We make and sell ready-to-run toys, and our range has no off-road car for children who want to drive over stones and furniture. We need a 1:18 radio-controlled rock crawler buggy for toy shops and online sellers.

1. We plan 200,000 a year. It is a cheap product, and cost decides between solutions that work.
2. Ready to run, it is at most 310 mm long, 180 mm wide and 170 mm high over tyres and trim, and weighs at most 700 g.
3. It climbs a 30 degree slope of dry rock and does at least 5 km/h on the flat.
4. It takes a 25 mm stone under any one wheel with the other three still on the ground. Nothing under the axles hangs lower than 20 mm above the floor.
5. It turns within a 1.4 m circle. It runs straight when the stick is released, and a child can correct a drift without tools.
6. It runs 18 minutes on our present nickel-cadmium pack: 4.8 V, 700 mAh, 58.3 x 52 x 14.8 mm, charged outside the car.
7. It answers our present 2.4 GHz handset and stops when the signal is lost.
8. It bears a 50 N hand on the roof and a 20 N knock from the side on a wheel. Children will also drive it into walls at full speed.
9. The battery cover follows IEC 62115: it opens only with a tool, and its fastener stays with it.
10. It is used on dry floors and paths, with dust but no water.
11. It looks like a full-size trail buggy from every side, also from below, because it will often lie on its roof.

We have our own toolroom, moulding, stamping, printing, painting and assembly lines. Our regular suppliers do castings, turned and headed parts, springs, sheet and wire work, motors and electronics.

The designer's answer:

**What the rocks ask of the drive**

At the 700 g limit, a 30 degree slope needs 0.7 x 9.81 x 0.5 = 3.4 N of thrust. I take 76 mm tyres, which stand the axles 38 mm above the floor. That thrust takes 0.13 N m over both axles. The cheapest motor of the right size is the 130 can. Wound for 4.8 V, it gives 4.5 mN m stalled and turns at 16,500 rpm. With 30:1 gearing at 80 % efficiency, each axle gets 0.0045 x 30 x 0.8 = 0.108 N m, so two motors push with 5.7 N.

One motor in the chassis would keep the axles light. It would need two sliding propeller shafts, four universal joints and a bevel pair in each axle. A motor in each axle replaces all that with two pairs of wires, and I accept the heavier axles.

Three spur stages of 10:50, 20:40 and 15:45 in module 0.5 make 30:1. All three have 15 mm between centres. Laid out in a row they would put each motor 45 mm from its axle and make the housing 30 mm longer. I fold the train instead. The 50/20 cluster spins loose on the axle shaft, the 40/15 cluster turns on a 2 mm pin in line with the motor, and the 45-tooth wheel is pressed on the shaft. The largest housing bulge has a 14.8 mm radius, which leaves 23 mm to the floor. The last mesh carries 108 / 11.25 = 9.6 N on 3.5 mm of face, about 18 MPa at the tooth root. Acetal and nylon gears alternate, so like never runs on like. There is no differential: on rock a locked axle keeps pulling with one wheel in the air.

**Letting the axles follow the ground**

An axle on one central pivot would be cheapest and would pass the stone test, but every wall and landing would go straight into the chassis. So each axle hangs on links and two sprung struts. Four links an axle would need two more joints at each end of the car. I use three: two lower links with 6 mm ball ends, and one upper link on the centre line. The upper link swings on a pin at the chassis and ends in a ball on top of the axle, so it also locates the axle sideways. That puts it in bending, and it widens from 4 mm at the ball to nearly 8 mm at the pin.

The struts' feet stand 63 mm apart, and the stroke is 10.5 mm. A 15 degree roll moves each strut's foot 8 mm up or down, which the inclined struts can follow from half lift. Over the narrower 122 mm rear track that is 122 x sin 15 = 32 mm between the wheels. The springs are 0.5 mm stainless wire, nine coils at 7.9 mm mean diameter, about 0.12 N/mm. Fitted at 27 mm from 36 mm free, they push with 1.1 N at droop and 2.4 N at full bump. Friction does the damping.

**Steering that should find the middle**

A servo would need a position sensor and a control loop. A plain motor that drives to moulded stops, with a spring to bring it back, is cheaper. A third 130 motor, wound to 16 ohm, lies on the front axle. A crown wheel, a step gear and a sector give 63.4:1, so 1.75 mN m becomes 1.75 x 63.4 x 0.73 = 81 N mm. The hairpin spring takes 34 N mm at lock, and I estimate 32 N mm for tyre scrub at a standstill.

The arm turns 36 degrees each way and its 13.5 mm radius shifts the tie rod 7.9 mm, which is 23 to 24 degrees at the wheels. The spring's two legs straddle a lug on the steering arm and one on a trim lever. A pointer under the axle moves that lever by an eccentric, 6 to 7 degrees at the wheels, and the spring can't turn it back.

Each front wheel is driven through a ball with a cross pin in a slotted cup, centred on the kingpin line. That is far cheaper than a universal joint, though it turns a little unevenly at lock.

**Chassis, battery and body**

The pack goes in from below, so the cage can stay on. The hatch hooks in by two tongues and snaps shut at the front. A waisted M2 screw, captive in its lip, locks it into a steel nut. The board lies above the pack, under a deck that also carries the upper ends of the struts.

The cage is polypropylene, which bends in a crash where ABS would crack. The doors, hood and roof are ABS panels. A dummy differential cover dresses the rear axle from below.

**Making 200,000**

At this volume a mould pays for itself on nearly every piece, so I shape them for two-part tools with few slides: 1.5 mm walls, about 1 degree of draft, and housings split through the shaft line so that the half bores need no slides. ABS goes where stiffness and size count. Nylon goes into links, knuckles and struts. The tyres are hollow TPE, stretched about 5 % onto the rims and pinched in grooves, so only the ring that closes the outer groove is glued. The axle shafts and strut rods are cold headed from wire. Motors, switch, pack, plugs, pins and tapping screws are bought.

The drive leads loop from axle to chassis with slack for the full travel and are gripped at both ends. Both drive sockets on the board are wired alike, so a swap does no harm. Both drive motors share one bridge, so the board reads the current of each through a shunt of its own. It stops the drive when either stays above 1.3 A for two seconds: a steep climb takes 1.0 A, a blocked motor 1.55 A. In case the board fails, each drive motor has a resettable fuse on its can that holds 1.1 A and trips at 2.2 A. A blocked motor heats its fuse, which at 70 C trips at about 0.6 of that, 1.3 A.

**Order of assembly and service**

Counter gear and motor lie in the upturned upper shell. The shaft drops in with its gears and rolls into mesh, and the lower shell closes the axle. The finished axles are screwed to the tub by their link strips, then take their upper links. Switch, board, deck, struts, cage and wheels follow. The pack and hatch come last. Wheels, struts and axles come off again with a screwdriver.

**Check against the brief**

- Volume: suited to 200,000 a year. Cost: still to be worked out.
- Size: met, 274 x 160 x 150 mm at full droop, about 177 wide at lock.
- Mass: about 600 g by estimate, to be weighed.
- Speed: met by calculation at a full 4.8 V. At the motors' rated 1.2 mN m the axles turn at about 400 rpm, which is 5.8 km/h. At that load 5 km/h takes 4.3 V, so the pack's sag is to be tested.
- Slope: the thrust is there, as the board's cut-off leaves 3.7 N against 2.9 N at 600 g. Grip of at least tan 30 = 0.58 isn't shown. Each motor then draws about 1.0 A. A fuse that held 0.75 A could trip on a long climb, so the fuses hold 1.1 A. Cold, they let the 1.55 A of a blocked motor pass, so the board's cut-off comes first. Heat lowers the hold current too, to 0.66 A at 70 C, and a climb long enough to heat the can may still trip a fuse. A thermal cut-out on the can then has to replace it, since a cooler fuse would let a blocked motor's current pass. To be tested, also with the board's cut-off disabled.
- Stone: met, 32 mm at the rear and 33 mm at the front. Clearance: met, 23 mm.
- Turning: 1.15 m by geometry, but locked axles push wide. To be tested. Straight running: not shown. At a standstill the spring's 20 to 34 N mm can't bring the wheels to the middle against 32 of scrub. For a rolling car, scrub and gear friction have to be worked out, the spring matched to them and the return tested. Trim: met, 6 to 7 degrees by hand.
- Running time: two motors at rated load and the steering held at lock draw 1.5 A, 28 minutes. Rock costs more, and 18 minutes allows 2.3 A. To be tested. The pack fits its 59 x 52.5 mm bay; the toy maker has to confirm its XT30 plug.
- Handset and loss of signal: planned for the board, which is drawn bare. The handset's protocol is needed; to be tested.
- Roof: a hand on the front edge puts 25 N on each leaning front pillar. At the 4.4 mm of the rear ones that would give 25 x 23 / 2 / 8.4 = 34 MPa, near the yield of polypropylene. The front pillars are 5.6 mm thick, which gives 25 x 23 / 2 / 17.2 = 17 MPa. Three bars share the moment at each foot, and I estimate that the shortest takes half, 144 N mm. At the 3.8 mm of the other bars that would be 27 MPa; these three are 4.2 mm thick and see 144 / 7.3 = 20 MPa. To be tested.
- Side knock: 20 N on the rear upper link gives 31 MPa at its first hole and 14 MPa bearing in the tub's cheeks. The tub's end wall is to be tested. The rear hub's flange stands 1.7 mm from the tube's end wall, so the gear hubs' faces take a knock first, and they will wear. The flange must stand closer than their 0.3 mm of play.
- Walls: not shown. I allow 60 N a strut, an estimate; the load on knuckles, links and steering gears has to be worked out. To be tested.
- Battery cover: met as drawn, since the screw's 2 mm thread can't drop out of its 1.7 mm lip. The standard's tests are still to be done. Dust: open; the axles are vented and unsealed, so grit will wear the plain bearings. Their life is to be tested, and seals added if it falls short.
- Looks: met, with cage, doors, lamps and a dressed underside.

Two more weak spots remain. The steering motor stands stalled at lock with 1.4 W under a vented cover, and its temperature needs a test. The cadmium pack also shuts the car out of markets that ban such cells, and for those the need is missed. A nickel-metal hydride pack needs the toy maker's word, and its size, charger and current have to be worked out. The model doesn't have it yet.

design.py (build123d, millimetres) builds the pieces and their assembly, and ends with product, the parts list, where each made piece names the folder of its shop programs. Its other words: bodies: what moves as one, the first standing still; joins: how the copies of a body hold; joints: a tree, each at 0 in the pose drawn; stops: copies that meet at the end of a range; loops: pins that close a linkage; couples: gears, screws, belts and cables; rolls: how it runs on the floor; springs: their two ends; cables: drawn only; order: each copy with the way it comes from, and how far; show: about six seconds of the product at work; along: threaded on before the wire is fixed; yearly: how many are made in a year; spec: the ratings, loads, sizes and flows of such a product; drives: what moves each axis. Part 1 of 3:

FILE: design.py
"""1:18 radio-controlled rock crawler: two driven solid axles on three links each, front-wheel steering.

+x is the car's left, -y is forward. The suspension stands at full droop.
"""
from copy import deepcopy
from math import acos, atan2, cos, degrees, dist, hypot, pi, radians, sin, sqrt, tan

from build123d import *


# Mouldings and screws
WALL, DRAFT = 1.5, 1
FIT, CLOSE, LEAD_IN = 0.2, 0.05, 0.4  # play on a diameter where it runs and where it locates, and the chamfer where parts enter
PEG, SPIGOT = 2, (3.4, 0.8)  # locate the screwed parts
TIGHT, SNUG = 0.08, 0.03  # interference in plastic of the knurled shafts, and of pins and rods
PILOT, CLEAR, WELL, BOSS = 1.75, 2.4, 4.7, 4.8  # for 2.2 tapping screws
PILOT_SMALL, CLEAR_SMALL, WELL_SMALL, BAR_PILOT = 1.6, 2.2, 4.2, 6.2  # for 2.0 tapping screws
PILOT_FLANGED, PILOT_WHEEL = 1.85, 2.05  # for 2.3 and 2.6 tapping screws
PIN = 2  # ISO 2338 gear pins, and knurled link pins

# Wheels, about their own middle plane
WHEELBASE, FRONT_TRACK, REAR_TRACK = 198, 129, 122
TYRE_D, TREAD, TYRE_WALL, LUG_PAIRS = 76, 1.6, 3, 16
CARCASS = [(17.7, 8.95), (27, 14.3), (35.7, 6.5)]  # radius and half width at bead, side wall and shoulder
RIM_D, BEAD_D, RIM_HALF, FLANGE_D, RING_BORE, SPOKES, RING_STUDS = 30.4, 29, 9, 35, 25.5, 5, 10
BEAD_GROOVE, BEAD_RIB = 2.6, 1.2  # each bead is pinched by 13 % between a rib and the flange or ring
HEXAGON, HEX_FROM, HEX_TO, HUB_PLATE = 7, -3, 2, 2  # 7 mm wheel hexagon
# The tread lugs and their sipes
WIDE_LUG = [(3.1, 17), (-3.1, 17), (-3.1, 10.5), (-4.4, 7.8), (-7, 4.8), (-3.4, 4.4), (0.6, 6.4), (3.1, 10)]
NARROW_LUG = [(1.8, 17), (-1.8, 17), (-1.8, 10.5), (-3.2, 8.2), (-5, 6.6), (-3.4, 5.2), (0, 7.2), (1.8, 9)]
SIPE = [(1.2, 10.6), (-1.2, 10.6), (-1.8, 8.6), (-3.4, 6.2), (-0.2, 7.8)]
CENTRE_LUGS = [[(2.8, 0.9), (1.2, 3.6), (-2.2, 3.2), (-2.6, 1.2), (0, -0.2)], [(2.4, 2.6), (-1, 3.2), (-2.4, 0.6), (-0.6, 0.3), (1, 1.2)]]

# Axles, about their own centres; "way" is +1 on the front axle and -1 on the rear: the side of the chassis
AXLE_Z = TYRE_D / 2
SHAFT_D, REAR_SHAFT, FRONT_SHAFT = 4, 113, 80
SHAFT_END_D, GEAR_SEAT_D, COLLAR = 3.6, 4.6, (6, 1.2)  # stepped, so that each gear clears the knurls that it passes
MOTOR_D, MOTOR_FLATS, MOTOR_CAN, MOTOR_SHAFT = 20.1, 15.1, 25, 10  # 130-size can
MOTOR_NOSE, MOTOR_TAIL = (6.15, 1.7), (10, 2.3)  # its two bosses
TAG_X, TAG_AT, TAG_HIGH = 3, 2.5, 2.8  # its terminals
MOTOR_X, PINION_AT, PINION_FACE = 4.5, 2.3, 7.7  # the pinion is pressed flush with the end of the shaft
TAGS_X = MOTOR_X - MOTOR_CAN + TAG_AT
MODULE, BACKLASH, SHIFT, FULL = 0.5, 0.08, 0.3, 0.2  # the wheels are shifted out by FULL, which the play of the bearings takes up
PINION_TEETH, IDLER_TEETH, COUNTER_TEETH, FINAL_TEETH = 10, (50, 20), (40, 15), 45  # 30:1
CENTRES = MODULE * (PINION_TEETH + IDLER_TEETH[0]) / 2
IDLER_X, COUNTER_X, FINAL_X = (6.4, 8, 11, 12.7, 20.3), (17.4, 17.7, 20.1, 24.2, 24.5), (20.7, 24.5, 24.8)  # faces along the axle
COUNTER_PIN_X, COUNTER_PIN = 16, 10
POD_HALF, POD_END, POD_X, TAIL_X, GEAR_SIDE_X = 9.5, 26.8, -22.3, -24.5, 27.5
IDLER_BULGE, COUNTER_BULGE, FINAL_BULGE = 14.8, 12.4, 14  # radii
FINAL_BULGE_X, FINAL_CONE = (18.3, 25.3), 1.4
IDLER_BULGE_X, COUNTER_BULGE_X = (5.9, 13.1), (15.3, 22.3)
TUBE_D, TUBE_END = 14, 51
HUB_FROM, HUB_STEP, HUB_JOURNAL, HUB_FLANGE = 42, 45, 8.4, (9.8, 46.5, 47.8)
HUB_TAPER, CUP_TAPER = 5.5, 0.6  # the cones that lead from the journals down to the knurled ends
VENT_X, VENT_Y, VENT_W = (-13, -7.5, -2), {1: (12.5, 22), -1: (-19.5, -8.5)}, 1.7
TERMINAL_WINDOW, HOOD_TOP = (-20.6, -14.2, 5.5), 14.5  # from x, to x, half width: it passes a JST XH plug
SHELL_SEAT = 2  # plastic under a shell screw's head
REAR_WELLS, REAR_LUGS = [(-37, 4.6), (37, 4.6), (-0.5, 7), (24.1, -23.5)], [(-27.4, -19)]
FRONT_LUGS = [(sx * 31.8, sy * 8.6) for sx in (-1, 1) for sy in (-1, 1)]
PEGS = {1: [(11, 24), (-24.5, -7.5)], -1: [(11, -24), (-14, 6.2)]}
DIFF, DIFF_R, DIFF_RIBS, DIFF_LEDGE = (4, 3), 13.5, (-4.5, 0, 3), (-6, 10.4, 7)  # dummy differential cover

# Steering
KINGPIN_X, KINGPIN_D, FORK_IN, FORK_OUT, FORK_HALF, SLEEVE_END = 45, 4, 7.7, 10.5, 5.5, 16.2
TRACK_ARM, ROD_Z, ROD_D, ROD_EYE, ROD_PIN = (-2.4, -20), 2.7, 3, 9, 4.6
CUP_FROM, CUP_D, DRIVE_BALL, CROSS_PIN, JOURNAL = 33.3, 10, 6, 1.5, 8.2
BEARING_X, GUSSET_X = CUP_FROM - 0.2, {1: 39.5, -1: 36.5}
FORK_RIBS, FORK_RIB_HIGH = (-4.5, 0, 4.5), 3  # on the upper arms, which carry the wheels
DIAL, DIAL_R, DIAL_Z, TRIM_ANGLE = (-6.5, -7), 11.2, -11, 65
FRONT_WALL, SIDE_WALL, NOSE_HALF, NOSE_Y, NOSE_Z, NOSE_CREASE, NOSE_ROUND = -13, -10.5, 21.5, -29, -12.5, -21.3, 4
NOSE_SCREWS, NOSE_SEAT, NOSE_GROOVES = [(3, -18.2), (17.5, -18.2)], -10.7, (0, 3.8, 6.5, 12, 14.5)
STEER_ARM, STEER_ANGLE, ARM_Z, ARM_FOOT, ARM_PEG = 13.5, 36, (5, 7.8), -3, 3
SECTOR_SHAFT, SECTOR_FLATS, SECTOR_FOOT = 6, 4.8, 3.6
CROWN_TEETH, STEP_TEETH, SECTOR_TEETH, SECTOR_CUT = 36, 40, 44, 13  # 63.4:1
CROWN, CROWN_TIPS = (-18.6, -0.5), 2.15  # its axis, and its tooth tips below the motor's
STEP_CENTRES, SECTOR_CENTRES = MODULE * (PINION_TEETH + STEP_TEETH) / 2, MODULE * (PINION_TEETH + SECTOR_TEETH) / 2
SECTOR_HEADING = degrees(atan2(CROWN[1] - DIAL[1], CROWN[0] - DIAL[0]) + acos((SECTOR_CENTRES**2 + dist(CROWN, DIAL) ** 2 - STEP_CENTRES**2) / (2 * SECTOR_CENTRES * dist(CROWN, DIAL))))
STEP = (DIAL[0] + SECTOR_CENTRES * cos(radians(SECTOR_HEADING)), DIAL[1] + SECTOR_CENTRES * sin(radians(SECTOR_HEADING)))
STEP_HEADING = degrees(atan2(CROWN[1] - STEP[1], CROWN[0] - STEP[0]))
GEAR_FOOT, SECTOR_Z, STEP_Z, CROWN_Z = 9.8, (11.7, 14), (14.6, 17.1), (14.5, 17.6, 19.1, 21)
STEP_SINK = 0.9  # the step gear's sunk web, which takes the stub of its gate
PIN_FOOT, CROWN_PIN, STEP_PIN = 6, 18, 14
STEER_MOTOR_X, STEER_MOTOR_Z = -3, 22.4
COVER_SCREWS, COVER_SEAT, COVER_VENTS, CROWN_DRUM = [(6, -17.5), (11, 15.6)], 15, (4.2, 7.3, 10.4), 25
COVER_TOP, STEER_TAGS = STEER_MOTOR_Z + MOTOR_FLATS / 2 + 0.15 + WALL, STEER_MOTOR_X + MOTOR_CAN - TAG_AT
HAIRPIN_WIRE, HAIRPIN_R, HAIRPIN_TURNS, HAIRPIN_PITCH, HAIRPIN_LEG, HAIRPIN_Z = 0.7, 3.2, 5.5, 0.8, 8.8, -2.6
HAIRPIN_PRELOAD = 55  # degrees: 20 N mm at centre and 34 at lock
HAIRPIN_TOP = HAIRPIN_Z + HAIRPIN_PITCH * HAIRPIN_TURNS
LUG_HALF, LUG_PAST, LUG_RAMP = HAIRPIN_R - HAIRPIN_WIRE / 2 + 0.07, 1.2, 1.7  # both lugs stand past the spring's legs and end in ramps
TRIM_SHAFT, TRIM_CAM, TRIM_THROW, TRIM_SEAT, TRIM_WASHER = 6.4, 4.6, 0.7, -7.5, (4.8, 8.4, 0.2, 1.1)
TRIM_CONE, KNOB_Z = 0.7, DIAL_Z - 0.1  # the washer draws the pointer into a cone, which leaves it no side play
LEVER_Z, LEVER_PEG, LEVER_PEG_D = (DIAL_Z + WALL, -8.3), (0, 6.3), 2.4

# Links: ball centres on the left side, at the chassis in the car's frame and at the axle in the axle's
LINK_BALL, LINK_NECK, LINK_BAR, NECK_LENGTH = 6, 3, (6, 3.4), 7.5
SOCKET_D, CAP_SPAN, CAP_PLATE, RELIEF = 8.8, 6.8, 3, 1.9
CAP_RELIEF = [(-3, 0), (3, 0), (7, 5), (-7, 5)]
CHASSIS_BALL = {1: (20.7, -40, 63), -1: (20.7, 30, 63)}
AXLE_BALL, EAR_ANGLE, EAR_TOP = {1: (29, 27.6, 6.5), -1: (27.5, -32.4, 6.5)}, {1: 30, -1: 20}, 11.6
EAR_ROOT = {1: (26.5, 17), -1: (28, -20)}  # the outer corner of an ear's bracket; at the rear it lies in the shock post
TOP_PIVOT, TOP_BALL = {1: (0, -48.5, 71), -1: (0, 39, 71)}, {1: (0, 20.7, 15), -1: (0, -20.7, 15)}
TOP_SPAN, TOP_PLATE, TOP_EYE, CHEEK, LINK_PIN = 6.2, 2, 8, 2.8, 14
TOP_NECK = (3.7, 4.5)

# Shocks, measured from the upper eye
SHOCK_LENGTH, SHOCK_TOP_X, SHOCK_TOP_Y = 53, 28.3, {1: -57.5, -1: 44.5}
SHOCK_FOOT = {1: (31.7, 11.5, 11.5), -1: (31.7, -19, 13)}
POST_X, POST_PILOT_X, HORN_PILOT = 20.6, 21.65, 6.7
PIVOT_D, PIVOT_WIDTH, EYE_D, TOP_EYE_WIDTH, FOOT_EYE_WIDTH, FOOT_HUB_WIDTH = 5.2, 4.9, 8.4, 3.9, 2.2, 3.2
PIVOT_FLANGE_D, PIVOT_FOOT = 6.8, PIVOT_WIDTH / 2 + 0.9
CAP_D, CAP_FROM, CAP_TO, CROSS_SCREW_AT = 10.4, 6, 15, 11
SHOCK_TUBE_D, TUBE_FROM, TUBE_FLOOR, TUBE_TO, BUMP_AT, SEAT_AT = 7, 7.6, 26.5, 29, 39.5, 42
SHOCK_ROD_D, SHOCK_ROD_HEAD, SHOCK_ROD_TO = 2, (4, 1), 48
SPRING_WIRE, SPRING_D, SPRING_COILS, SPRING_FREE = 0.5, 8.4, 9, 36
STROKE = BUMP_AT - TUBE_TO

# Chassis, in the car's frame
TUB_HALF, END_HALF, TUB_Y, BAY_Y = 34.2, 30.5, (-45, 35), (-36, 25.5)
BELLY_Z, STRIP_Z, FLOOR_Z, CEILING_Z, RIM_Z = 58.5, 60.5, 63, 74.2, 84
STRIP_SCREWS = {1: [(26.6, -39), (14.8, -41.2)], -1: [(26.6, 28.8), (14.8, 31)]}
STRIP_SEAT, STRIP_LUG = STRIP_Z + 1.2, 11.4
STRIP_PEGS = {1: (12, -38.2), -1: (10.3, 31)}
HATCH_HALF, HATCH_BULGE, HATCH_SCREW, LATCH_X, TONGUE_X = 31.9, 3, (-6, -39.4), (2.5, 9.5), (7.5, 11.5)
EAR_D, EAR_Z, HATCH_SEAT, HATCH_FLOOR = 7.6, 57.6, STRIP_Z - WALL, BELLY_Z - HATCH_BULGE + 1.2 * WALL
CAPTIVE_SCREW, CAPTIVE_LIP, NUT = (2, 6, 1.5, 2.2), 1.7, (4, 1.6)  # thread, length, waist, threaded tip; the hole that keeps it; ISO 4032 M2
LATCH_Y, LATCH_Z, LATCH_WALL, BARB = BAY_Y[0] - 5.3, (57.3, 70), 1.3, 0.8  # it lets go at 3.3 N
CATCH_Z, TONGUE_Z, TONGUE = FLOOR_Z + 0.2, (FLOOR_Z - 1.3, FLOOR_Z - 0.3), 1.6
FLUTES, FLUTE_PITCH, FLUTE_W, FLUTE_Y = 5, 10.3, 5, (-28, 18)
SWITCH_AT, SWITCH_BODY, SWITCH_PITCH, SWITCH_THROW, KNOB = (0.3, 29.8), (12.7, 6.7, 6.4), 4.7, 2.2, 4  # SS-12D06
CELL_D, CELL_PITCH, CELL_LENGTH = 14.8, 14.5, 52  # four of the largest AA cells (IEC KR6) with tabs and sleeve
PACK_Y, PACK_Z, PACK_ROOM, PACK_RIB_X, PACK_PAD = -8.05, CEILING_Z - CELL_D / 2, (59, 52.5), 26.5, (48, 8, 3)
PLUG_SIZE, PLUG_PITCH, LEAD_HOLE = (20, 5.2, 10.2), 5, (-19.5, 21.05)  # a mated XT30 pair, and the hole that passes its half
PLUG_AT, LEAD_CLIP = (8, LEAD_HOLE[1], CEILING_Z - PLUG_SIZE[2] / 2 - 0.1), (12, 22.5)  # behind the pack, where the hatch needs room to slide
BOARD_SIZE, BOARD_CORNER, BOARD_AT, BOARD_HOLE_X = (50, 36, 1.2), 1, (0, -5, 79.2), 21.5
# Side-entry sockets as x, y, pitch and poles: JST XH for the drives, PH for the steering, VH for the supply
SOCKETS = {"front": (-8, -8.8, 2.5, 2), "rear": (-6.5, 8.8, 2.5, 2), "steering": (6.5, -11.4, 2, 2), "battery": (15.5, -8.8, 3.96, 2), "switch": (17.3, 8.8, 3.96, 3)}
SOCKET_HIGH, LEAD_D, SUPPLY_D = 3, 1.2, 1.4  # 24 and 22 AWG cores
DECK_SCREWS = [(sx * STRIP_SCREWS[1][0][0], STRIP_SCREWS[1][0][1]) for sx in (-1, 1)]  # over the outer strip screws
DECK_EAR = (33, 29.8)  # the rear two go up through ears of the tub
DECK_TOP, HORN_X = 94, (11.5, 22)
HORN_WEBS, HORN_RIB, HORN_GUSSET = [(12.5, WALL), (19.2, 2.4)], 1.8, 5  # each web's inner face and thickness, the rib that ties them, and the flare of the root
NOTCH_HALF, LEAD_Z, LEAD_GRIP = 3, 81.8, 1  # the motor leads are pinched at the tub and at the axles

# Cage and panels, in the car's frame: nodes of the left side as (y, z)
BAR_D, NODE_D, CAGE_BOSS, BOSS_IN, BOSS_OUT = 3.8, 4.4, 6.4, 2.6, 1.9
BAR_SOCKET, CAGE_TAB = 1.2, 3.6  # the cross bars sit in sockets, and the cage hangs on the tub's rim by tabs
CAGE_X, ROOF_X, NOSE_TAPER, TAIL_TAPER = 38.8, 27, 0.43, 0.3
SILL_Z, WAIST_Z, ROOF_Z = 78, 111, 137
NODES = {
    "nose": (-85, 95), "cowl": (-48, 98), "sill front": (-42, SILL_Z), "sill rear": (27, SILL_Z), "screen": (-32, WAIST_Z),
    "pillar": (27, WAIST_Z), "hip": (38, WAIST_Z), "tail": (66, WAIST_Z), "post": (-35, SILL_Z),
    "roof front": (-12, ROOF_Z), "roof rear": (27, ROOF_Z), "stay": (39, 129),
}
CAGE_RUNS = [("nose", "cowl"), ("pillar", "hip", "tail", "stay", "roof rear", "roof front"), ("cowl", "sill front", "sill rear", "pillar"), ("sill rear", "hip")]
# The pillars and the bars at the front ones' feet, with their diameters: they bear a hand on the roof
PILLARS = {("screen", "roof front"): 5.6, ("pillar", "roof rear"): 4.4, ("cowl", "screen"): 4.2, ("screen", "pillar"): 4.2, ("post", "screen"): 4.2}
SCREWED_NODES = ("nose", "screen", "roof front", "roof rear", "stay", "tail")
CAGE_SCREWS, CAGE_SEAT_X, CAGE_PILOT_X = [(-28, 80.5), (16, 80.5)], 37.6, 29
SILL_PLATE, SILL_X = [(-37.5, 60.5), (25, 60.5), (28, 77), (-45, 77)], 34.4
PANEL, DOOR_X = 1.3, CAGE_X + NODE_D / 2
DOOR = [(-44.5, 76.5), (28, 76.5), (36, 103), (31, 106), (-30, 106), (-49.5, 95.5)]
DOOR_SCREWS = [(-42, 80), (25.5, 80), (27, 102)]
HOOD_LIFT, HOOD_PLAN, HOOD_SCREWS = 3.3, [(24, -1), (35, 31), (35, 52.5)], [(0, 4), (-18, 46), (18, 46)]  # in the hood's plane
ROOF_UNDER, LAMP_D, LAMP_PITCH, LAMP_Y, LAMP_SCREW_X = 140.3, 7.5, 11, -6, 11

SIDES = (1, -1)
AXLES = {way: Pos(0, -way * WHEELBASE / 2, AXLE_Z) for way in SIDES}


# Sketches and features that many pieces use


def outline(points, r=0):
    clockwise = sum(a[0] * b[1] - a[1] * b[0] for a, b in zip(points, points[1:] + points[:1])) < 0
    with BuildSketch() as sketch:
        Polygon(*(points[::-1] if clockwise else points), align=None)
        if r:
            fillet(sketch.vertices(), r)
    return sketch.sketch


def rect(x0, x1, y0, y1, r=0):
    return outline([(x0, y0), (x1, y0), (x1, y1), (x0, y1)], r)


def discs(points, d):
    with BuildSketch() as sketch:
        with Locations(*[tuple(p[:2]) for p in points]):
            Circle(d / 2)
    return sketch.sketch


def chain(*circles):
    """The outline of circles (x, y, d), each joined to the next by tangents."""
    with BuildSketch() as sketch:
        for (x0, y0, d0), (x1, y1, d1) in zip(circles, circles[1:]):
            along, off = atan2(y1 - y0, x1 - x0), acos((d0 - d1) / 2 / hypot(x1 - x0, y1 - y0))
            ends = [(x0, y0, d0, -off), (x1, y1, d1, -off), (x1, y1, d1, off), (x0, y0, d0, off)]
            Polygon(*[(x + d / 2 * cos(along + a), y + d / 2 * sin(along + a)) for x, y, d, a in ends], align=None)
        for x, y, d in circles:
            with Locations((x, y)):
                Circle(d / 2)
    return sketch.sketch


def turned_about(centre, point, angle):
    c, s = cos(radians(angle)), sin(radians(angle))
    return centre[0] + point[0] * c - point[1] * s, centre[1] + point[0] * s + point[1] * c


def both_sides(points):
    return [(sx * p[0], *p[1:]) for sx in SIDES for p in points]


def pad(sketch, z0, z1, mode=Mode.ADD, draft=DRAFT, on=Plane.XY):
    """Extrudes a sketch from z0 to z1. It narrows on the way by the draft, or widens if that is negative."""
    high, solids = abs(z1 - z0), []
    start, end = (z1, z0) if draft < 0 else (z0, z1)
    for face in sketch.faces():
        if draft < 0:
            face = Face(face.outer_wire().offset_2d(high * tan(radians(-draft)), kind=Kind.INTERSECTION))
        solid = Solid.extrude_taper(face, (0, 0, high), abs(draft)) if draft else Solid.extrude(face, (0, 0, high))
        solids.append(on.offset(start) * (solid if end > start else solid.mirror(Plane.XY)))
    add(solids, mode=mode)


def pocket(sketch, z0, z1, draft=0, on=Plane.XY):
    pad(sketch, z0, z1, Mode.SUBTRACT, draft, on)


def holes(points, d, z0, z1, draft=0, on=Plane.XY):
    pocket(discs(points, d), z0, z1, draft, on)


def pilots(points, z0, z1, d=PILOT):
    """Holes for tapping screws, tapered for their core pins."""
    holes(points, d + 0.05, z0, z1, 0.6)


def spin(profile, mode=Mode.ADD, on=Plane.XY):
    """Revolves a profile of (radius, height) about the plane's normal."""
    add(on * Solid.revolve(Plane.XZ * outline(profile).face(), 360, Axis.Z), mode=mode)


def lead_ins(points, d, z, inward, size=LEAD_IN, on=Plane.XY):
    """Chamfers the mouths, at z, of holes that run inward (1 or -1) from there."""
    for p in points:
        spin([(0, z), (d / 2 + size, z), (d / 2 - 0.1, z + inward * (size + 0.1)), (0, z + inward * (size + 0.1))], Mode.SUBTRACT, on.shift_origin(on.from_local_coords(tuple(p[:2]))))


def spigots(points, z, toward, mode=Mode.ADD):
    """Tapered collars round screw holes, or the seats that take them."""
    (d, high), play = SPIGOT, 0.1 * (mode == Mode.SUBTRACT)
    pad(discs(points, d + play), z, z + toward * (high + play), mode, 15)


def balls(points, d, mode=Mode.ADD):
    with Locations(*[tuple(p) for p in points]):
        Sphere(d / 2, rotation=(0, 0, 200), mode=mode)


def bars(pairs, d=BAR_D, short=0.6):
    """Round bars between nodes."""
    for a, b in pairs:
        run = Vector(b) - Vector(a)
        add(Solid.make_cylinder(d / 2, run.length - 2 * short, Plane(Vector(a) + run.normalized() * short, z_dir=run)))


def barrel(section, x0, x1, side, mode=Mode.ADD, reach=40):
    """The upper or lower half of a (y, z) section drawn along x, with draft on its two ends."""
    lean = reach * tan(radians(DRAFT))
    with BuildPart() as half:
        pad(section, x0, x1, draft=0, on=Plane.YZ)
        pad(outline([(x0, 0), (x1, 0), (x1 - lean, side * reach), (x0 + lean, side * reach)]), -reach, reach, Mode.INTERSECT, 0, Plane.XZ)
    add(half.part, mode=mode)


def double_flat(d, flats):
    with BuildSketch() as sketch:
        Circle(d / 2)
        Rectangle(d + 1, flats, mode=Mode.INTERSECT)
    return sketch.sketch


def hexagon(flats):
    with BuildSketch() as sketch:
        RegularPolygon(flats / 2, 6, major_radius=False)
    return sketch.sketch


def involute(angle):
    return tan(angle) - angle


def gear(teeth, shift=0.0, turn=0.0, cut=None):
    """20 degree involute teeth, one of them on +x before the turn. With cut, only so many, as a sector."""
    pressure, pitch = radians(20), MODULE * teeth / 2
    base, tip, root = pitch * cos(pressure), pitch + MODULE * (1 + shift), pitch - MODULE * (1.35 - shift)
    thick = MODULE * (pi / 2 + 2 * shift * tan(pressure)) - BACKLASH
    half = lambda r: thick / 2 / pitch + involute(pressure) - involute(acos(min(base / r, 1)))
    foot = max(base, root)
    flank = (foot, (2 * foot + tip) / 3, tip)
    edges, ends = [], []
    for k in range(cut or teeth):
        middle = radians(turn) + 2 * pi / teeth * (k - (cut // 2 if cut else 0))
        at = lambda r, s: Vector(r * cos(middle + s * half(r)), r * sin(middle + s * half(r)))
        edges += [Edge.make_three_point_arc(*[at(r, s) for r in flank]) for s in SIDES] + [Edge.make_line(at(tip, -1), at(tip, 1))]
        if foot > root + 0.05:
            edges += [Edge.make_line(at(root, s), at(foot, s)) for s in SIDES]
        ends += [at(root if foot > root + 0.05 else foot, s) for s in (-1, 1)]
    ends = ends[1:] + ([Vector(), Vector(), ends[0]] if cut else ends[:1])
    edges += [Edge.make_line(a, b) for a, b in zip(ends[::2], ends[1::2])]
    return Face(Wire.combine(edges)[0])


# Wheels


def tyre_section(grow, side_grow, bead):
    """The tyre's section grown outward at the tread and at the side walls."""
    (r0, z0), (r1, z1), (r2, z2) = CARCASS
    with BuildSketch(Plane.XZ) as section:
        with BuildLine():
            crown = TangentArc((TYRE_D / 2 - TREAD + grow, 0), (r2 + grow, z2), tangent=(0, 1))
            shoulder = TangentArc(crown @ 1, (r1, z1 + side_grow), tangent=crown % 1)
            wall = TangentArc(shoulder @ 1, (r0, z0 + side_grow), tangent=shoulder % 1)
            Polyline(wall @ 1, (bead, z0 + side_grow), (bead, 0), crown @ 0)
        make_face()
        mirror(about=Plane.XZ)
    return section.sketch


def tyre_ring(grow, side_grow, bead):
    return Solid.revolve(tyre_section(grow, side_grow, bead).face(), 360, Axis.Z).rotate(Axis.Z, 180 + 3)


def tread_lug(shape, foot, sipe=None):
    with BuildPart() as lug:
        pad(outline(shape), foot, TYRE_D, draft=0, on=Plane.YZ)
        add(tyre_ring(TREAD, 0.9, RIM_D / 2), mode=Mode.INTERSECT)
        add(tyre_ring(-1, -1, RIM_D / 2), mode=Mode.SUBTRACT)
        if sipe:
            with BuildPart(mode=Mode.SUBTRACT):
                pad(outline(sipe), foot, TYRE_D, draft=0, on=Plane.YZ)
                add(tyre_ring(TREAD / 2, 0.4, RIM_D / 2), mode=Mode.SUBTRACT)
    return lug.part.solid()


def tyre_hollow():
    return tyre_ring(-TYRE_WALL, -TYRE_WALL, RIM_D / 2 - 1)


def make_tyre():
    step = 360 / LUG_PAIRS
    group = [(tread_lug(WIDE_LUG, 30, SIPE), 0), (tread_lug(NARROW_LUG, 26), step / 2)]
    group += [(tread_lug(shape, 30), step * (0.13 + k / 2)) for k, shape in enumerate(CENTRE_LUGS)]
    with BuildPart() as tyre:
        add(tyre_ring(0, 0, BEAD_D / 2))
        add(tyre_hollow(), mode=Mode.SUBTRACT)
        add([deepcopy(lug).rotate(Axis.Z, k * step + angle).rotate(Axis.X, flip) for lug, angle in group for k in range(LUG_PAIRS) for flip in (0, 180)], clean=False)
    return tyre.part


def make_rim():
    r, top, rib = RIM_D / 2, HEX_TO + HUB_PLATE, RIM_HALF - BEAD_GROOVE
    inner_seat = [(FLANGE_D / 2, -RIM_HALF - 0.05), (r + 0.2, -RIM_HALF), (r + 0.2, -rib), (r + 0.2 + BEAD_RIB, 0.05 - rib), (r + 0.2 + BEAD_RIB, 0.6 - rib), (r + 0.1, 2.6 - rib)]
    outer_seat = [(r + 0.1, rib - 1.8), (r + BEAD_RIB, rib - 0.8), (r + BEAD_RIB, rib), (r + 0.05, rib), (r, RIM_HALF - 0.4), (r - 0.2, RIM_HALF)]
    with BuildPart() as rim:
        spin([(r - 1.3, -RIM_HALF - WALL), (FLANGE_D / 2, -RIM_HALF - WALL), *inner_seat, *outer_seat, (r - 1.2, RIM_HALF), (r - 1.5, top)])
        spin([(0, HEX_FROM), (5.6, HEX_FROM), (5.8, top), (5.8, top + 2.8), (3.2, top + 2.8), (3.2, top), (0, top)])
        with PolarLocations(0, SPOKES):
            pad(outline([(4.5, -3.2), (r - 1, -1.9), (r - 1, 1.9), (4.5, 3.2)]), top, top + 2.8, draft=0)
            pocket(outline([(6.4, -1.4), (12.2, -0.6), (12.2, 0.6), (6.4, 1.4)]), top, top + 2.8)
        pocket(hexagon(HEXAGON + 0.2), HEX_FROM, HEX_TO, 0.5)
        lead_ins([(0, 0)], HEXAGON + 1, HEX_FROM, 1)
        holes([(0, 0)], 2.8, HEX_TO, top)
    return rim.part


def make_bead_ring():
    bore, skirt, top = RING_BORE / 2, RIM_D / 2 - 1.23, RIM_HALF + 2
    with BuildPart() as ring:
        spin([(bore, RIM_HALF - 2), (skirt - 0.12, RIM_HALF - 2), (skirt, RIM_HALF), (FLANGE_D / 2, RIM_HALF), (FLANGE_D / 2, top - 0.5), (FLANGE_D / 2 - 0.5, top), (bore + 0.3, top), (bore, RIM_HALF)])
        with PolarLocations((FLANGE_D + RING_BORE) / 4, RING_STUDS):
            holes([(0, 0)], 1.8, top, top - 0.7)  # dummy bolts
        with PolarLocations(bore + 0.4, SPOKES, 180 / RING_STUDS):
            pad(discs([(0, 0)], 3), RIM_HALF, top - 0.6, draft=3)  # lugs
    return ring.part


def pressed_socket(start, floor, taper):
    """The blind seat of a shaft's knurled end, which is pressed down to its floor."""
    r = (SHAFT_END_D - TIGHT) / 2
    spin([(0, start), (SHAFT_D / 2 - SNUG / 2, start), (r, start + taper), (r, floor), (0, floor)], Mode.SUBTRACT)


def make_rear_hub():
    """Along z from the end of the axle tube, in which it runs. It grips the shaft's journal, cone and knurled end."""
    hex_from, hex_to = REAR_TRACK / 2 - TUBE_END + HEX_FROM, REAR_TRACK / 2 - TUBE_END + HEX_TO
    start, back, face, flange = HUB_FROM - TUBE_END, HUB_FLANGE[1] - TUBE_END, HUB_FLANGE[2] - TUBE_END, HUB_FLANGE[0] / 2
    with BuildPart() as hub:
        spin([(0, start), (3.7, start), (3.8, back), (flange, back), (flange - 0.05, face), (HUB_JOURNAL / 2 + 0.02, face), (HUB_JOURNAL / 2 - 0.1, hex_from), (0, hex_from)])
        pad(hexagon(HEXAGON + 0.05), hex_from, hex_to, draft=0.5)
        holes([(0, 0)], SHAFT_D + SNUG, start, HUB_STEP - TUBE_END, 0.6)
        lead_ins([(0, 0)], SHAFT_D - SNUG, start, 1)
        pressed_socket(HUB_STEP - TUBE_END, REAR_SHAFT / 2 - TUBE_END, HUB_TAPER)
        holes([(0, 0)], PILOT_WHEEL, 0, hex_to)
    return hub.part


# Drive train; gears lie along z at their places on the axle


def waisted_bore(d, z0, z1):
    """A running bore that two tapered core pins form, narrowest in the middle."""
    r, wider = d / 2, (z1 - z0) / 2 * tan(radians(0.6))
    spin([(0, z0), (r + wider, z0), (r, (z0 + z1) / 2), (r + wider, z1), (0, z1)], Mode.SUBTRACT)


def make_pinion():
    with BuildPart() as pinion:
        pad(gear(PINION_TEETH, SHIFT, 180 / PINION_TEETH), PINION_AT, PINION_AT + PINION_FACE, draft=0)
        holes([(0, 0)], 2 - SNUG, 0, MOTOR_SHAFT)
        lead_ins([(0, 0)], 2, PINION_AT, 1, 0.3)
    return pinion.part


def make_idler_gear():
    hub, wheel, web, collar, end = IDLER_X
    with BuildPart() as cluster:
        pad(gear(IDLER_TEETH[0], FULL - SHIFT), wheel, web, draft=0)
        spin([(4, wheel), (10.2, wheel), (10, wheel + 1.2), (4, wheel + 1.2)], Mode.SUBTRACT)
        pad(discs([(0, 0)], 7), wheel, hub)
        pad(discs([(0, 0)], 11.6), web, collar, draft=3)
        pad(gear(IDLER_TEETH[1]), collar, end, draft=0)
        waisted_bore(SHAFT_D + 0.12, hub, end)
        holes([(0, 0)], COLLAR[0] + 0.4, end, FINAL_X[0] - COLLAR[1] - FIT)
        lead_ins([(0, 0)], SHAFT_D + 0.3, FINAL_X[0] - COLLAR[1] - FIT, -1, 0.3)
    return cluster.part


def make_counter_gear():
    """Its hub stands proud at both ends, so that no tooth touches the shells."""
    start, wheel, web, pinion, end = COUNTER_X
    with BuildPart() as cluster:
        pad(gear(COUNTER_TEETH[0], FULL, 180 / COUNTER_TEETH[0]), wheel, web, draft=0)
        spin([(3, wheel), (7.9, wheel), (7.7, wheel + 0.8), (3, wheel + 0.8)], Mode.SUBTRACT)
        pad(gear(COUNTER_TEETH[1], SHIFT), web, pinion, draft=0)
        pad(discs([(0, 0)], 4.8), start, end, draft=0)
        holes([(0, 0)], PIN + FIT, start, end)
        lead_ins([(0, 0)], PIN + FIT, start, 1, 0.3)
    return cluster.part


def make_final_gear():
    """Pressed onto its knurl up to the shaft's collar."""
    start, end, hub = FINAL_X
    with BuildPart() as wheel:
        pad(gear(FINAL_TEETH, FULL - SHIFT), start, end, draft=0)
        for face, inward in ((start, 0.9), (end, -0.9)):
            spin([(4.4, face), (9, face), (8.8, face + inward), (4.6, face + inward)], Mode.SUBTRACT)
        pad(discs([(0, 0)], 7.6), end, hub)
        holes([(0, 0)], GEAR_SEAT_D - TIGHT, start, hub)
        lead_ins([(0, 0)], GEAR_SEAT_D - TIGHT, start, 1, 0.3)
    return wheel.part


def shaft_end(length, step, taper):
    """One end of a shaft, from its journal outward."""
    r = SHAFT_END_D / 2
    return [(SHAFT_D / 2, step), (r, step + taper), (r, length / 2 - 0.5), (r - 0.3, length / 2), (0, length / 2)]


def shaft_profile(length, step, taper):
    r, seat, collar, (start, end, hub) = SHAFT_D / 2, GEAR_SEAT_D / 2, COLLAR[0] / 2, FINAL_X
    back = start - COLLAR[1]
    middle = [(r, back - 0.2), (r + 0.2, back), (collar - 0.2, back), (collar, back + 0.2), (collar, start), (seat + 0.15, start), (seat, start + 0.15), (seat, end - 0.2), (r, hub)]
    return [(radius, -z) for radius, z in shaft_end(length, step, taper)[::-1]] + middle + shaft_end(length, step, taper)


def make_rear_shaft():
    with BuildPart() as shaft:
        spin(shaft_profile(REAR_SHAFT, HUB_STEP, HUB_TAPER))
    return shaft.part


def make_front_shaft():
    with BuildPart() as shaft:
        spin(shaft_profile(FRONT_SHAFT, CUP_FROM, CUP_TAPER))
    return shaft.part


def make_drive_cup():
    """Along z, with the kingpin line at the origin."""
    start, seat, bore, mouth = CUP_FROM - KINGPIN_X, FRONT_SHAFT / 2 - KINGPIN_X, (DRIVE_BALL + 0.3) / 2, 2.2
    with BuildPart() as cup:
        spin([(0, start), (3.85, start), (4, seat - 0.5), (CUP_D / 2, seat - 0.5), (CUP_D / 2 - 0.1, mouth), (bore + 0.15, mouth), (bore - 0.04, -3.6), (0, -3.6)])
        pressed_socket(start, seat, CUP_TAPER)
        pocket(rect(-CUP_D, CUP_D, -CROSS_PIN / 2 - 0.17, CROSS_PIN / 2 + 0.17), mouth, -3.4, 0.5)
    return cup.part


def make_stub_axle():
    """Along z from the centre of its ball; the cross pin lies along x."""
    hex_from, hex_to = FRONT_TRACK / 2 - KINGPIN_X + HEX_FROM, FRONT_TRACK / 2 - KINGPIN_X + HEX_TO
    with BuildPart() as stub:
        balls([(0, 0, 0)], DRIVE_BALL)
        spin([(0, 1), (1.7, 1), (1.7, 3.8), (2.6, 4.8), (4.9, 4.8), (4.9, 5.9), (JOURNAL / 2, 5.9), (JOURNAL / 2, hex_from), (0, hex_from)])
        pad(hexagon(HEXAGON), hex_from, hex_to, draft=0)
        holes([(0, 0)], PILOT_WHEEL + 0.1, hex_to, 6, 0.6)
        holes([(0, 0)], CROSS_PIN - SNUG, -DRIVE_BALL, DRIVE_BALL, on=Plane.YZ)
    return stub.part


# Steering


def track_arm_end(sx):
    return sx * (KINGPIN_X + TRACK_ARM[0]), TRACK_ARM[1]


def track_arm_plan():
    return chain((3.4, -5, 6.4), (*TRACK_ARM, 5.8))


def knuckle_bore():
    return [(0, -10), (6.05, -10), (6.05, 0), (5.95, 6), (JOURNAL / 2 + 0.17, 6), (JOURNAL / 2 + 0.06, SLEEVE_END), (0, SLEEVE_END)]


def knuckle(sx):
    top, tip, under = FORK_IN - FIT, FORK_OUT - 0.1, ROD_Z + 1.9
    with BuildPart() as part:
        spin([(0, 0), (top - 0.05, 0), (top - 0.05, 7.2), (5.8, 7.9), (5.6, SLEEVE_END), (0, SLEEVE_END)], on=Plane.YZ)
        for side in SIDES:
            pad(chain((0, 0, 7), (3, 0, 7)), side * 6.05, side * top, draft=0)
            spin([(0, side * top), (KINGPIN_D / 2, side * top), (KINGPIN_D / 2, side * (tip - LEAD_IN)), (KINGPIN_D / 2 - LEAD_IN, side * tip), (0, side * tip)])
            with PolarLocations(0, 2, 45, 180):
                pocket(rect(-1.3, 1.3, -0.4, 0.4), side * FORK_OUT, side * (FORK_OUT - 1))
        pad(track_arm_plan(), under, top - 0.5, draft=0)
        pad(track_arm_plan() & rect(0, 7, 0.05 - top, 0), 0, under, draft=0)
        pad(discs([TRACK_ARM], ROD_PIN), under, ROD_Z - 1.9, draft=0.5)
        holes([TRACK_ARM], PILOT_FLANGED, 0, top)
        spin(knuckle_bore(), Mode.SUBTRACT, Plane.YZ)
        if sx < 0:
            mirror(about=Plane.YZ, mode=Mode.REPLACE)
    return part.part


def make_left_knuckle():
    return knuckle(1)


def make_right_knuckle():
    return knuckle(-1)


def make_tie_rod():
    """About its own middle."""
    end, peg = KINGPIN_X + TRACK_ARM[0], DIAL[1] - STEER_ARM - TRACK_ARM[1]
    with BuildPart() as rod:
        bars([((-end, 0, 0), (end, 0, 0))], ROD_D)
        for side in SIDES:
            pad(discs([(-end, 0), (end, 0)], ROD_EYE), 0, side * 1.6, draft=3)
            pad(chain((DIAL[0], -0.7, 6.2), (DIAL[0], 0.7, 6.2)), 0, side * 1.6, draft=3)
            for sx in SIDES:
                pad(outline([(sx * (end - 2.5), -3), (sx * (end - 8), -1), (sx * (end - 8), 1), (sx * (end - 2.5), 3)]), 0, side * 1.55, draft=3)
        holes([(-end, 0), (end, 0)], ROD_PIN + FIT, -2, 2)
        lead_ins([(-end, 0), (end, 0)], ROD_PIN + FIT, 1.6, -1)
        pocket(chain((DIAL[0], peg - 0.3, ARM_PEG + FIT), (DIAL[0], 0.9, ARM_PEG + FIT)), -2, 2)
    return rod.part


def lug_ramps(start, tip, y0, y1):
    """Points a lug, so that it finds its way between the legs of the centring spring."""
    for sx in SIDES:
        pocket(outline([(sx * LUG_HALF, start), (sx * LUG_HALF, tip), (sx * 0.9, tip)]), -y0, -y1, on=Plane.XZ)


def make_steering_arm():
    """About the dial's axis, at its height on the axle."""
    (low, top), hub, tip = ARM_Z, HAIRPIN_TOP + 0.6, HAIRPIN_Z - LUG_PAST - LUG_RAMP
    with BuildPart() as arm:
        pad(chain((0, 0, 4.6), (0, -STEER_ARM, 4.6)), top, low, draft=0)
        pad(discs([(0, 0)], 9), top, hub)
        pad(discs([(0, 0)], 5.45), hub, ARM_FOOT, draft=0.5)
        spin([(0, low), (ARM_PEG / 2 + 0.03, low), (ARM_PEG / 2, ROD_Z - 1.2), (ARM_PEG / 2 - LEAD_IN, ROD_Z - 1.6), (0, ROD_Z - 1.6)], on=Plane.XY.shift_origin((0, -STEER_ARM, 0)))
        pad(rect(-LUG_HALF, LUG_HALF, -5.9, -4.3), top, tip, draft=0.5)
        lug_ramps(tip + LUG_RAMP, tip, -6, -4)
        pocket(double_flat(SECTOR_SHAFT - 0.1, SECTOR_FLATS + 0.1), top, SECTOR_FOOT, 0.5)
        lead_ins([(0, 0)], SECTOR_SHAFT - 0.2, top, -1)
        holes([(0, 0)], 2.5, ARM_FOOT, SECTOR_FOOT)
    return arm.part


def make_sector():
    low, top = SECTOR_Z
    with BuildPart() as sector:
        pad(gear(SECTOR_TEETH, FULL - SHIFT, SECTOR_HEADING, SECTOR_CUT), GEAR_FOOT + 0.2, top, draft=0)
        holes([(0, 0)], 16, GEAR_FOOT, low)
        pad(discs([(0, 0)], 8.6), low, top, draft=0)
        pad(discs([(0, 0)], SECTOR_SHAFT + 0.05), low, ARM_Z[1], draft=0.5)
        pad(double_flat(SECTOR_SHAFT - 0.2, SECTOR_FLATS), ARM_Z[1], SECTOR_FOOT, draft=0.5)
        pad(discs([(0, 0)], 3.1), top, 25, draft=0.5)
        pilots([(0, 0)], SECTOR_FOOT, low - 1.5, PILOT_FLANGED + 0.05)
    return sector.part


def make_step_gear():
    """Between the crown gear and the sector."""
    web, top = STEP_Z
    with BuildPart() as cluster:
        pad(gear(PINION_TEETH, SHIFT, SECTOR_HEADING + 180 / PINION_TEETH), GEAR_FOOT, web, draft=0)
        pad(gear(STEP_TEETH, FULL - SHIFT, STEP_HEADING), web, top, draft=0)
        spin([(2.8, top), (7.9, top), (7.7, top - STEP_SINK), (3, top - STEP_SINK)], Mode.SUBTRACT)
        holes([(0, 0)], PIN + 0.1, GEAR_FOOT, top)
        lead_ins([(0, 0)], PIN + 0.1, GEAR_FOOT, 1, 0.3)
    return cluster.part


def crown_tooth_section(radius, depth):
    """A crown tooth where it is so far from the axis: the pinion rolls on a larger circle further out."""
    pitch = MODULE * PINION_TEETH / 2
    rolling = radius * PINION_TEETH / CROWN_TEETH
    slant = acos(pitch * cos(radians(20)) / rolling)
    pinion = 2 * rolling * (MODULE * (pi / 2 + 2 * SHIFT * tan(radians(20))) / 2 / pitch + involute(radians(20)) - involute(slant))
    half = lambda h: (2 * pi * radius / CROWN_TEETH - max(pinion - 2 * (h - rolling) * tan(slant), 0.3) - BACKLASH) / 2
    return Wire.make_polygon([(radius, s * half(h), STEER_MOTOR_Z - h) for h, s in ((depth, -1), (depth, 1), (CROWN_TIPS, 1), (CROWN_TIPS, -1))])


def make_crown_gear():
    """It stands on its boss, and its long straight bore keeps the rim from tipping out of mesh."""
    pinion, under, face, top = CROWN_Z
    pitch = MODULE * CROWN_TEETH / 2
    with BuildPart() as crown:
        pad(gear(PINION_TEETH, SHIFT, STEP_HEADING + 180 / PINION_TEETH), pinion, under, draft=0)
        pad(discs([(0, 0)], 3.7), pinion, GEAR_FOOT, draft=0.5)
        pad(discs([(0, 0)], 2 * pitch + 2.8), face, under)
        pad(discs([(0, 0)], 4.6), face, top, draft=0)
        with PolarLocations(0, CROWN_TEETH):
            add(Solid.make_loft([crown_tooth_section(r, STEER_MOTOR_Z - face + 0.02) for r in (pitch, pitch + 1.25)], ruled=True))
        holes([(0, 0)], PIN + 0.1, GEAR_FOOT, top)
    return crown.part


def make_centring_spring():
    coil = Helix(HAIRPIN_PITCH, HAIRPIN_PITCH * HAIRPIN_TURNS, HAIRPIN_R, center=(0, 0, HAIRPIN_Z))
    start, end, leg = coil @ 0, coil @ 1, Vector(0, -HAIRPIN_LEG, 0)
    with BuildPart() as spring:
        with BuildLine() as path:
            TangentArc(start, start + leg, tangent=-(coil % 0))
            add(coil)
            TangentArc(end, end + leg, tangent=coil % 1)
        with BuildSketch(Plane(path.wire() @ 0, z_dir=path.wire() % 0)):
            Circle(HAIRPIN_WIRE / 2)
        sweep(path=path.wire())
    return spring.part


def make_trim_pointer():
    """Its stem ends in an eccentric, which the centring spring cannot turn back."""
    cam = [(0, -TRIM_THROW)]
    with BuildPart() as pointer:
        spin([(0, KNOB_Z), (4.2, KNOB_Z), (4, DIAL_Z - 2.6), (3.4, DIAL_Z - 3.2), (0, DIAL_Z - 3.2)])
        pad(chain((0, 0, 3), (0, -9.6, 1.8)), KNOB_Z, DIAL_Z - 3.6, draft=2)
        pad(discs([(0, 0)], TRIM_SHAFT + FIT + 2 * (TRIM_CONE + DIAL_Z - KNOB_Z)), KNOB_Z, DIAL_Z + TRIM_CONE, draft=45)
        pad(discs([(0, 0)], TRIM_SHAFT), DIAL_Z, LEVER_Z[0] - 0.15, draft=0)
        pad(discs(cam, TRIM_CAM), DIAL_Z, TRIM_SEAT, draft=0)
        holes(cam, PILOT_FLANGED, TRIM_SEAT, TRIM_SEAT - 5.6)
    return pointer.part


def make_trim_lever():
    """Swings on a peg behind the eccentric; its lug stands between the legs of the centring spring."""
    (low, top), tip = LEVER_Z, HAIRPIN_TOP + LUG_PAST + LUG_RAMP
    with BuildPart() as lever:
        pad(chain((*LEVER_PEG, 4.5), (0, -TRIM_THROW, 12)), low, top, draft=0)
        pad(rect(-LUG_HALF, LUG_HALF, -8.35, 0), low, top, draft=0)
        pad(rect(-LUG_HALF, LUG_HALF, -8.35, -6.85), top, tip, draft=0.5)
        lug_ramps(tip - LUG_RAMP, tip, -9, -6)
        pocket(chain((0, -TRIM_THROW - 0.3, TRIM_CAM + CLOSE), (0, 0, TRIM_CAM + CLOSE)), low, top)
        holes([LEVER_PEG], LEVER_PEG_D + CLOSE, low, top)
    return lever.part


def steering_cover_body(inset):
    low = POD_HALF - bool(inset)
    x0, x1, half = TERMINAL_WINDOW
    tail = STEER_MOTOR_X + MOTOR_CAN + MOTOR_TAIL[1] + 0.2 + WALL
    wide, top = MOTOR_D / 2 + 0.25 + WALL - inset, COVER_TOP - inset
    with BuildPart() as body:
        section = [(wide + 0.3, low), (wide, STEER_MOTOR_Z + 3.6), (wide - 4, top), (4 - wide, top), (-wide, STEER_MOTOR_Z + 3.6), (-wide - 0.3, low)]
        barrel(outline([(CROWN[1] + y, z) for y, z in section]), -12.8 + inset, tail + 0.45 - inset, 1)
        pad(discs([CROWN], CROWN_DRUM - 2 * inset), low, 27.6 - inset)
        pad(discs([STEP], CROWN_DRUM - 2 * inset), low, PIN_FOOT + STEP_PIN + 0.4 + WALL - inset)
        pad(discs([DIAL], 26.6 - 2 * inset), low, SECTOR_Z[1] + 0.5 + WALL - inset)
        pad(rect(x0 - WALL + inset, x1 + 2.5 - inset, 6, CENTRES + half + 3 - inset, 2.2 - inset), low, 19 - inset)
        pad(rect(15 + inset, 25 - inset, CROWN[1] - 6.5 + inset, CROWN[1] + 6.5 - inset, 2.2 - inset), top - 1, top + 3)
    return body.part


def motor_section(play=0):
    return double_flat(MOTOR_D + play, MOTOR_FLATS + play)


def steering_cover_reliefs():
    """Where the cover's walls stand back from the gear bulge, the shock boss and the wires."""
    with BuildPart() as reliefs:
        pad(discs([(0, 0)], 2 * IDLER_BULGE + 0.2), IDLER_BULGE_X[0] - 0.1, 30, draft=0, on=Plane.YZ)
        pad(chain((2, 0, 2 * COUNTER_BULGE + 0.2), (CENTRES, 0, 2 * COUNTER_BULGE + 0.2)), COUNTER_BULGE_X[0] - 0.1, 30, draft=0, on=Plane.YZ)
        for sx in SIDES:
            pad(rect(*sorted((sx * 31, sx * (POST_X - 0.6))), SHOCK_FOOT[1][1] - 2.9, SHOCK_FOOT[1][1] + 2.9), POD_HALF - 1, SHOCK_FOOT[1][2] + 2.6, draft=3)
        pad(rect(TAGS_X - 1.5, TAGS_X + 1.5, CENTRES + 6, CENTRES + 9.5), POD_HALF - 1, POD_HALF + LEAD_GRIP, draft=3)
    return reliefs.part


def cover_ear(x, y):
    return chain((x, y, 6), (x, CROWN[1] + (10 if y > 0 else -10), 6))


def lead_slit(x, y, top):
    """In a hood's wall: it grips the two cores of a motor's lead, one above the other."""
    with BuildPart() as slit:
        pad(rect(x - LEAD_GRIP / 2 - 0.05, x + LEAD_GRIP / 2 + 0.05, y - 1.8, y + 1.8), top, top - 2.8)
    return slit.part


def steering_lead_slit():
    return lead_slit(STEER_TAGS, CROWN[1] + 5.5, COVER_TOP + 3)

def make_steering_cover():
    nose = STEER_MOTOR_X - MOTOR_NOSE[1]
    with BuildPart() as room:
        add(steering_cover_body(WALL))
        pocket(rect(nose, STEER_MOTOR_X - 0.15, -14, 12), STEER_MOTOR_Z - 2, 34, -0.5)
        for x in (1, 12.5):
            pocket(rect(x, x + 1.1, -14, 12), STEER_MOTOR_Z, 34, -0.5)
        holes([CROWN], 4.8, CROWN_Z[3] + 0.2, 34, -DRAFT)
        holes([DIAL], 5.2, 21, 34, -0.5)
        with Locations(Pos(*STEP) * Rot(0, 0, STEP_HEADING + 90)):
            pocket(double_flat(4.8, 3.5), STEP_Z[1] + FIT, 28, -0.5)
    with BuildPart() as cover:
        add(steering_cover_body(0))
        for x, y in COVER_SCREWS:
            pad(cover_ear(x, y), COVER_SEAT, COVER_SEAT + 2, draft=0)
        add(room.part, mode=Mode.SUBTRACT)
        add(steering_cover_reliefs(), mode=Mode.SUBTRACT)
        with Locations((0, CROWN[1], STEER_MOTOR_Z)):
            pocket(motor_section(0.1), STEER_MOTOR_X - 0.1, STEER_MOTOR_X + MOTOR_CAN + 0.1, on=Plane.YZ)
            pocket(chain((0, 0, MOTOR_NOSE[0] + 0.1), (0, -4, MOTOR_NOSE[0] + 0.3)), nose - 0.3, STEER_MOTOR_X, on=Plane.YZ)
        holes([CROWN], PIN + CLOSE, CROWN_Z[3], PIN_FOOT + CROWN_PIN + 0.2)
        holes([STEP], PIN + CLOSE, STEP_Z[1], PIN_FOOT + STEP_PIN + 0.2)
        holes([DIAL], 3.2, 20, 25.3)
        for at, d, z in ((CROWN, PIN, CROWN_Z[3] + FIT), (STEP, PIN, STEP_Z[1] + FIT), (DIAL, 3.2, 21)):
            lead_ins([at], d, z, 1, 0.3)
        for x in COVER_VENTS:
            pocket(chain((x, CROWN[1] - 5, VENT_W), (x, CROWN[1] + 5, VENT_W)), COVER_TOP - WALL, COVER_TOP)
        holes(COVER_SCREWS, CLEAR, COVER_SEAT, COVER_SEAT + 2)
        pocket(rect(STEER_TAGS - 2.5, STEER_TAGS + 2.5, CROWN[1] - 4.4, CROWN[1] + 4.4, 1), 31, 36)  # passes the motor's plug
        add(steering_lead_slit(), mode=Mode.SUBTRACT)
    return cover.part


# Axle housings; side is 1 for an upper shell and -1 for a lower one


def pod_section(way, back, end, inset, high=POD_HALF):
    """The motor pod's (y, z) section, with a bevel along its edges."""
    h, bevel = high - inset, 2.9 - 0.6 * inset
    half = [(back + inset, 0), (back + inset + 0.15, h - 1), (back + inset + 1.15, h), (end - inset - bevel, h), (end - inset - 0.12, h - bevel), (end - inset, 0)]
    return outline([(way * y, z) for y, z in half + [(y, -z) for y, z in half[-2:0:-1]]])


def round_pod_section(end, inset):
    with BuildSketch() as section:
        add(pod_section(-1, -1 - inset, end, inset))
        Circle(POD_HALF - inset)
    return section.sketch


def rear_body(side, inset):
    corner, lip, ledge = DIFF_LEDGE
    drum = lambda y, r, x0, x1: barrel(discs([(y, 0)], 2 * (r - inset)), x0 + inset, x1 - inset, side)
    with BuildPart() as body:
        barrel(round_pod_section(POD_END, inset), POD_X + inset, 20, side)
        barrel(round_pod_section(CENTRES + 7.5, inset), TAIL_X + inset, 0, side)
        drum(0, TUBE_D / 2, -TUBE_END + inset, TUBE_END - inset)
        drum(0, IDLER_BULGE, *IDLER_BULGE_X)
        drum(0, FINAL_BULGE - 0.9, 14.6, 23)
        with BuildPart():
            drum(0, FINAL_BULGE, FINAL_BULGE_X[0], GEAR_SIDE_X)
            apex = FINAL_BULGE_X[1] + (FINAL_BULGE - inset * hypot(1, FINAL_CONE)) / FINAL_CONE
            spin([(0, 0), (FINAL_CONE * apex, 0), (0, apex)], Mode.INTERSECT, Plane.YZ)
        drum(-CENTRES, COUNTER_BULGE, COUNTER_BULGE_X[0], GEAR_SIDE_X)
        with BuildPart():
            add(Solid.make_sphere(DIFF_R - inset, Plane((*DIFF, 0), x_dir=(0, -1, 0), z_dir=(0, 0, side)), 0, 90))
            steps = [(DIFF[1] + 1, 0), (DIFF[1] + 1, ledge - inset), (lip + inset, ledge - inset), (lip + 0.1 + inset, 9.2 - inset), (20, 9.2 - inset), (20, 0)]
            pad(outline([(y, side * z) for y, z in steps]), -20, 30, Mode.INTERSECT, 0, Plane.YZ)
        barrel(outline([(y, side * z) for y, z in ((2, 0), (2, ledge - inset), (lip + 1.2 - inset, ledge - inset), (lip + 1.4 - inset, 0))]), corner + inset, 9 - inset, side)
    return body.part


def front_body(side, inset):
    with BuildPart() as body:
        barrel(pod_section(1, FRONT_WALL, POD_END, inset), POD_X + inset, 20, side)
        barrel(pod_section(1, FRONT_WALL, CENTRES + 7.5, inset), TAIL_X + inset, 0, side)
        barrel(pod_section(1, SIDE_WALL, 8.5, inset), -GEAR_SIDE_X + inset, -20, side)
        barrel(pod_section(1, 0, CENTRES + 6.4, inset, POD_HALF if side > 0 else 6.6), 18, GEAR_SIDE_X - inset, side)
        barrel(discs([(0, 0)], 2 * (IDLER_BULGE - inset)), IDLER_BULGE_X[0] + inset, GEAR_SIDE_X - inset, side)
        barrel(chain((2, 0, 2 * (COUNTER_BULGE - inset)), (CENTRES, 0, 2 * (COUNTER_BULGE - inset))), COUNTER_BULGE_X[0] + inset, COUNTER_BULGE_X[1] - inset, side)
        if side > 0:
            pad(rect(inset - NOSE_HALF, NOSE_HALF - inset, NOSE_Y + inset, -9, 2 - inset), 0, POD_HALF - inset)
        else:
            with BuildSketch(mode=Mode.PRIVATE) as dial:
                Circle(DIAL_R + 0.2 - inset)
                with Locations((0, DIAL_R - 0.8 - inset + 10)):
                    Rectangle(30, 20, mode=Mode.SUBTRACT)
            with Locations(DIAL):
                pad(dial.sketch, 0, DIAL_Z + inset)
    return body.part


def axle_room(way, side):
    """A shell's hollow, less its bearing ribs, motor cradles and posts."""
    y, deep = way * CENTRES, side * 17
    rib = lambda x0, x1, y0, y1: pocket(rect(x0, x1, *sorted((way * y0, way * y1))), 0, deep, -0.5)
    with BuildPart() as room:
        add((front_body if way > 0 else rear_body)(side, WALL))
        rib(-26, MOTOR_X - MOTOR_CAN - 0.2, 7, 28)
        rib(MOTOR_X + 0.2, IDLER_X[0] - 0.2, -4.5, 28)
        rib(MOTOR_X + MOTOR_SHAFT + 0.4, COUNTER_X[0] - 0.25, 11, 19)
        rib(COUNTER_X[-1] + 0.25, 28, CENTRES - 2.5, CENTRES + 2.5)
        rib(FINAL_X[-1] + 0.3, 28, -3.6, 3.6)
        for x in (-10.8, 0.6):
            pocket(rect(x, x + 1.1, y - 6, y + 6), side * (MOTOR_FLATS / 2 + 0.05), deep)
        holes(PEGS[way], 4.4, 0, deep, -0.5)
        if way < 0:
            holes(REAR_WELLS, BOSS if side > 0 else WELL + 1.9, 0, deep, -0.5)
        if side > 0:
            pocket(chain((*SHOCK_FOOT[way][1:], 4.2), (SHOCK_FOOT[way][1], 20, 4.2)), POST_X + 0.4, 30, on=Plane.YZ)
        if side > 0 and way > 0:
            holes([CROWN, STEP], BOSS, PIN_FOOT - 1.2, deep)
            for sx in SIDES:
                pocket(chain(*[(*turned_about(DIAL, (sx * x, -10.5), sx * STEER_ANGLE), 2.4) for x in (3.55, 6.5)]), ARM_Z[0], deep)  # steering stop
        if side < 0 and way > 0:
            holes([turned_about(DIAL, LEVER_PEG, 0)], LEVER_PEG_D, LEVER_Z[1] + 0.4, deep)  # peg of the trim lever
    return room.part


def axle_seats(way):
    """The half bores that the two shells close round shaft, motor and pin."""
    with BuildPart() as seats:
        end = TUBE_END if way < 0 else CUP_FROM
        pad(discs([(0, 0)], SHAFT_D + FIT), -end, end, draft=0, on=Plane.YZ)
        if way < 0:
            for sx in SIDES:
                pad(discs([(0, 0)], HUB_JOURNAL + FIT), sx * HUB_FLANGE[1], sx * end, draft=0, on=Plane.YZ)
        tail, nose = MOTOR_X - MOTOR_CAN, MOTOR_X + MOTOR_NOSE[1]
        r, end = MOTOR_TAIL[0] / 2 + 0.05, tail - MOTOR_TAIL[1] - 0.15
        spin([(0, end - 0.1), (r, end), (r, tail), (0, tail)], on=Plane.YZ.shift_origin((0, way * CENTRES, 0)))
        for d, x0, x1 in ((MOTOR_NOSE[0] + 0.1, MOTOR_X, nose + 0.5), (PIN + 0.05, COUNTER_PIN_X - 0.1, COUNTER_PIN_X + COUNTER_PIN + 0.1)):
            pad(discs([(way * CENTRES, 0)], d), x0, x1, draft=0, on=Plane.YZ)
    return seats.part


def axle_ball(way, sx):
    return (sx * AXLE_BALL[way][0], *AXLE_BALL[way][1:])


def chassis_ball(way, sx):
    return (sx * CHASSIS_BALL[way][0], *CHASSIS_BALL[way][1:])


def on_axle(way, point):
    return (AXLES[way] * Pos(*point)).position


def ear_turn(way, sx):
    """The turn of a ball cap about z; its relief faces the chassis."""
    return -sx * EAR_ANGLE[way] if way > 0 else 180 + sx * EAR_ANGLE[way]


def ear_screws(way, sx):
    return [turned_about(axle_ball(way, sx), (s * CAP_SPAN, 0), ear_turn(way, sx)) for s in SIDES]


def link_heading(way, sx):
    run = Vector(chassis_ball(way, sx)) - on_axle(way, axle_ball(way, sx))
    return degrees(atan2(run.Y, run.X))


def neck_way(at, heading, reach=8):
    """The flared slot in which a link's neck swings."""
    return outline([turned_about(at, p, heading) for p in ((1, -1.85), (reach, -1.85 - reach / 9), (reach, 1.85 + reach / 9), (1, 1.85))])
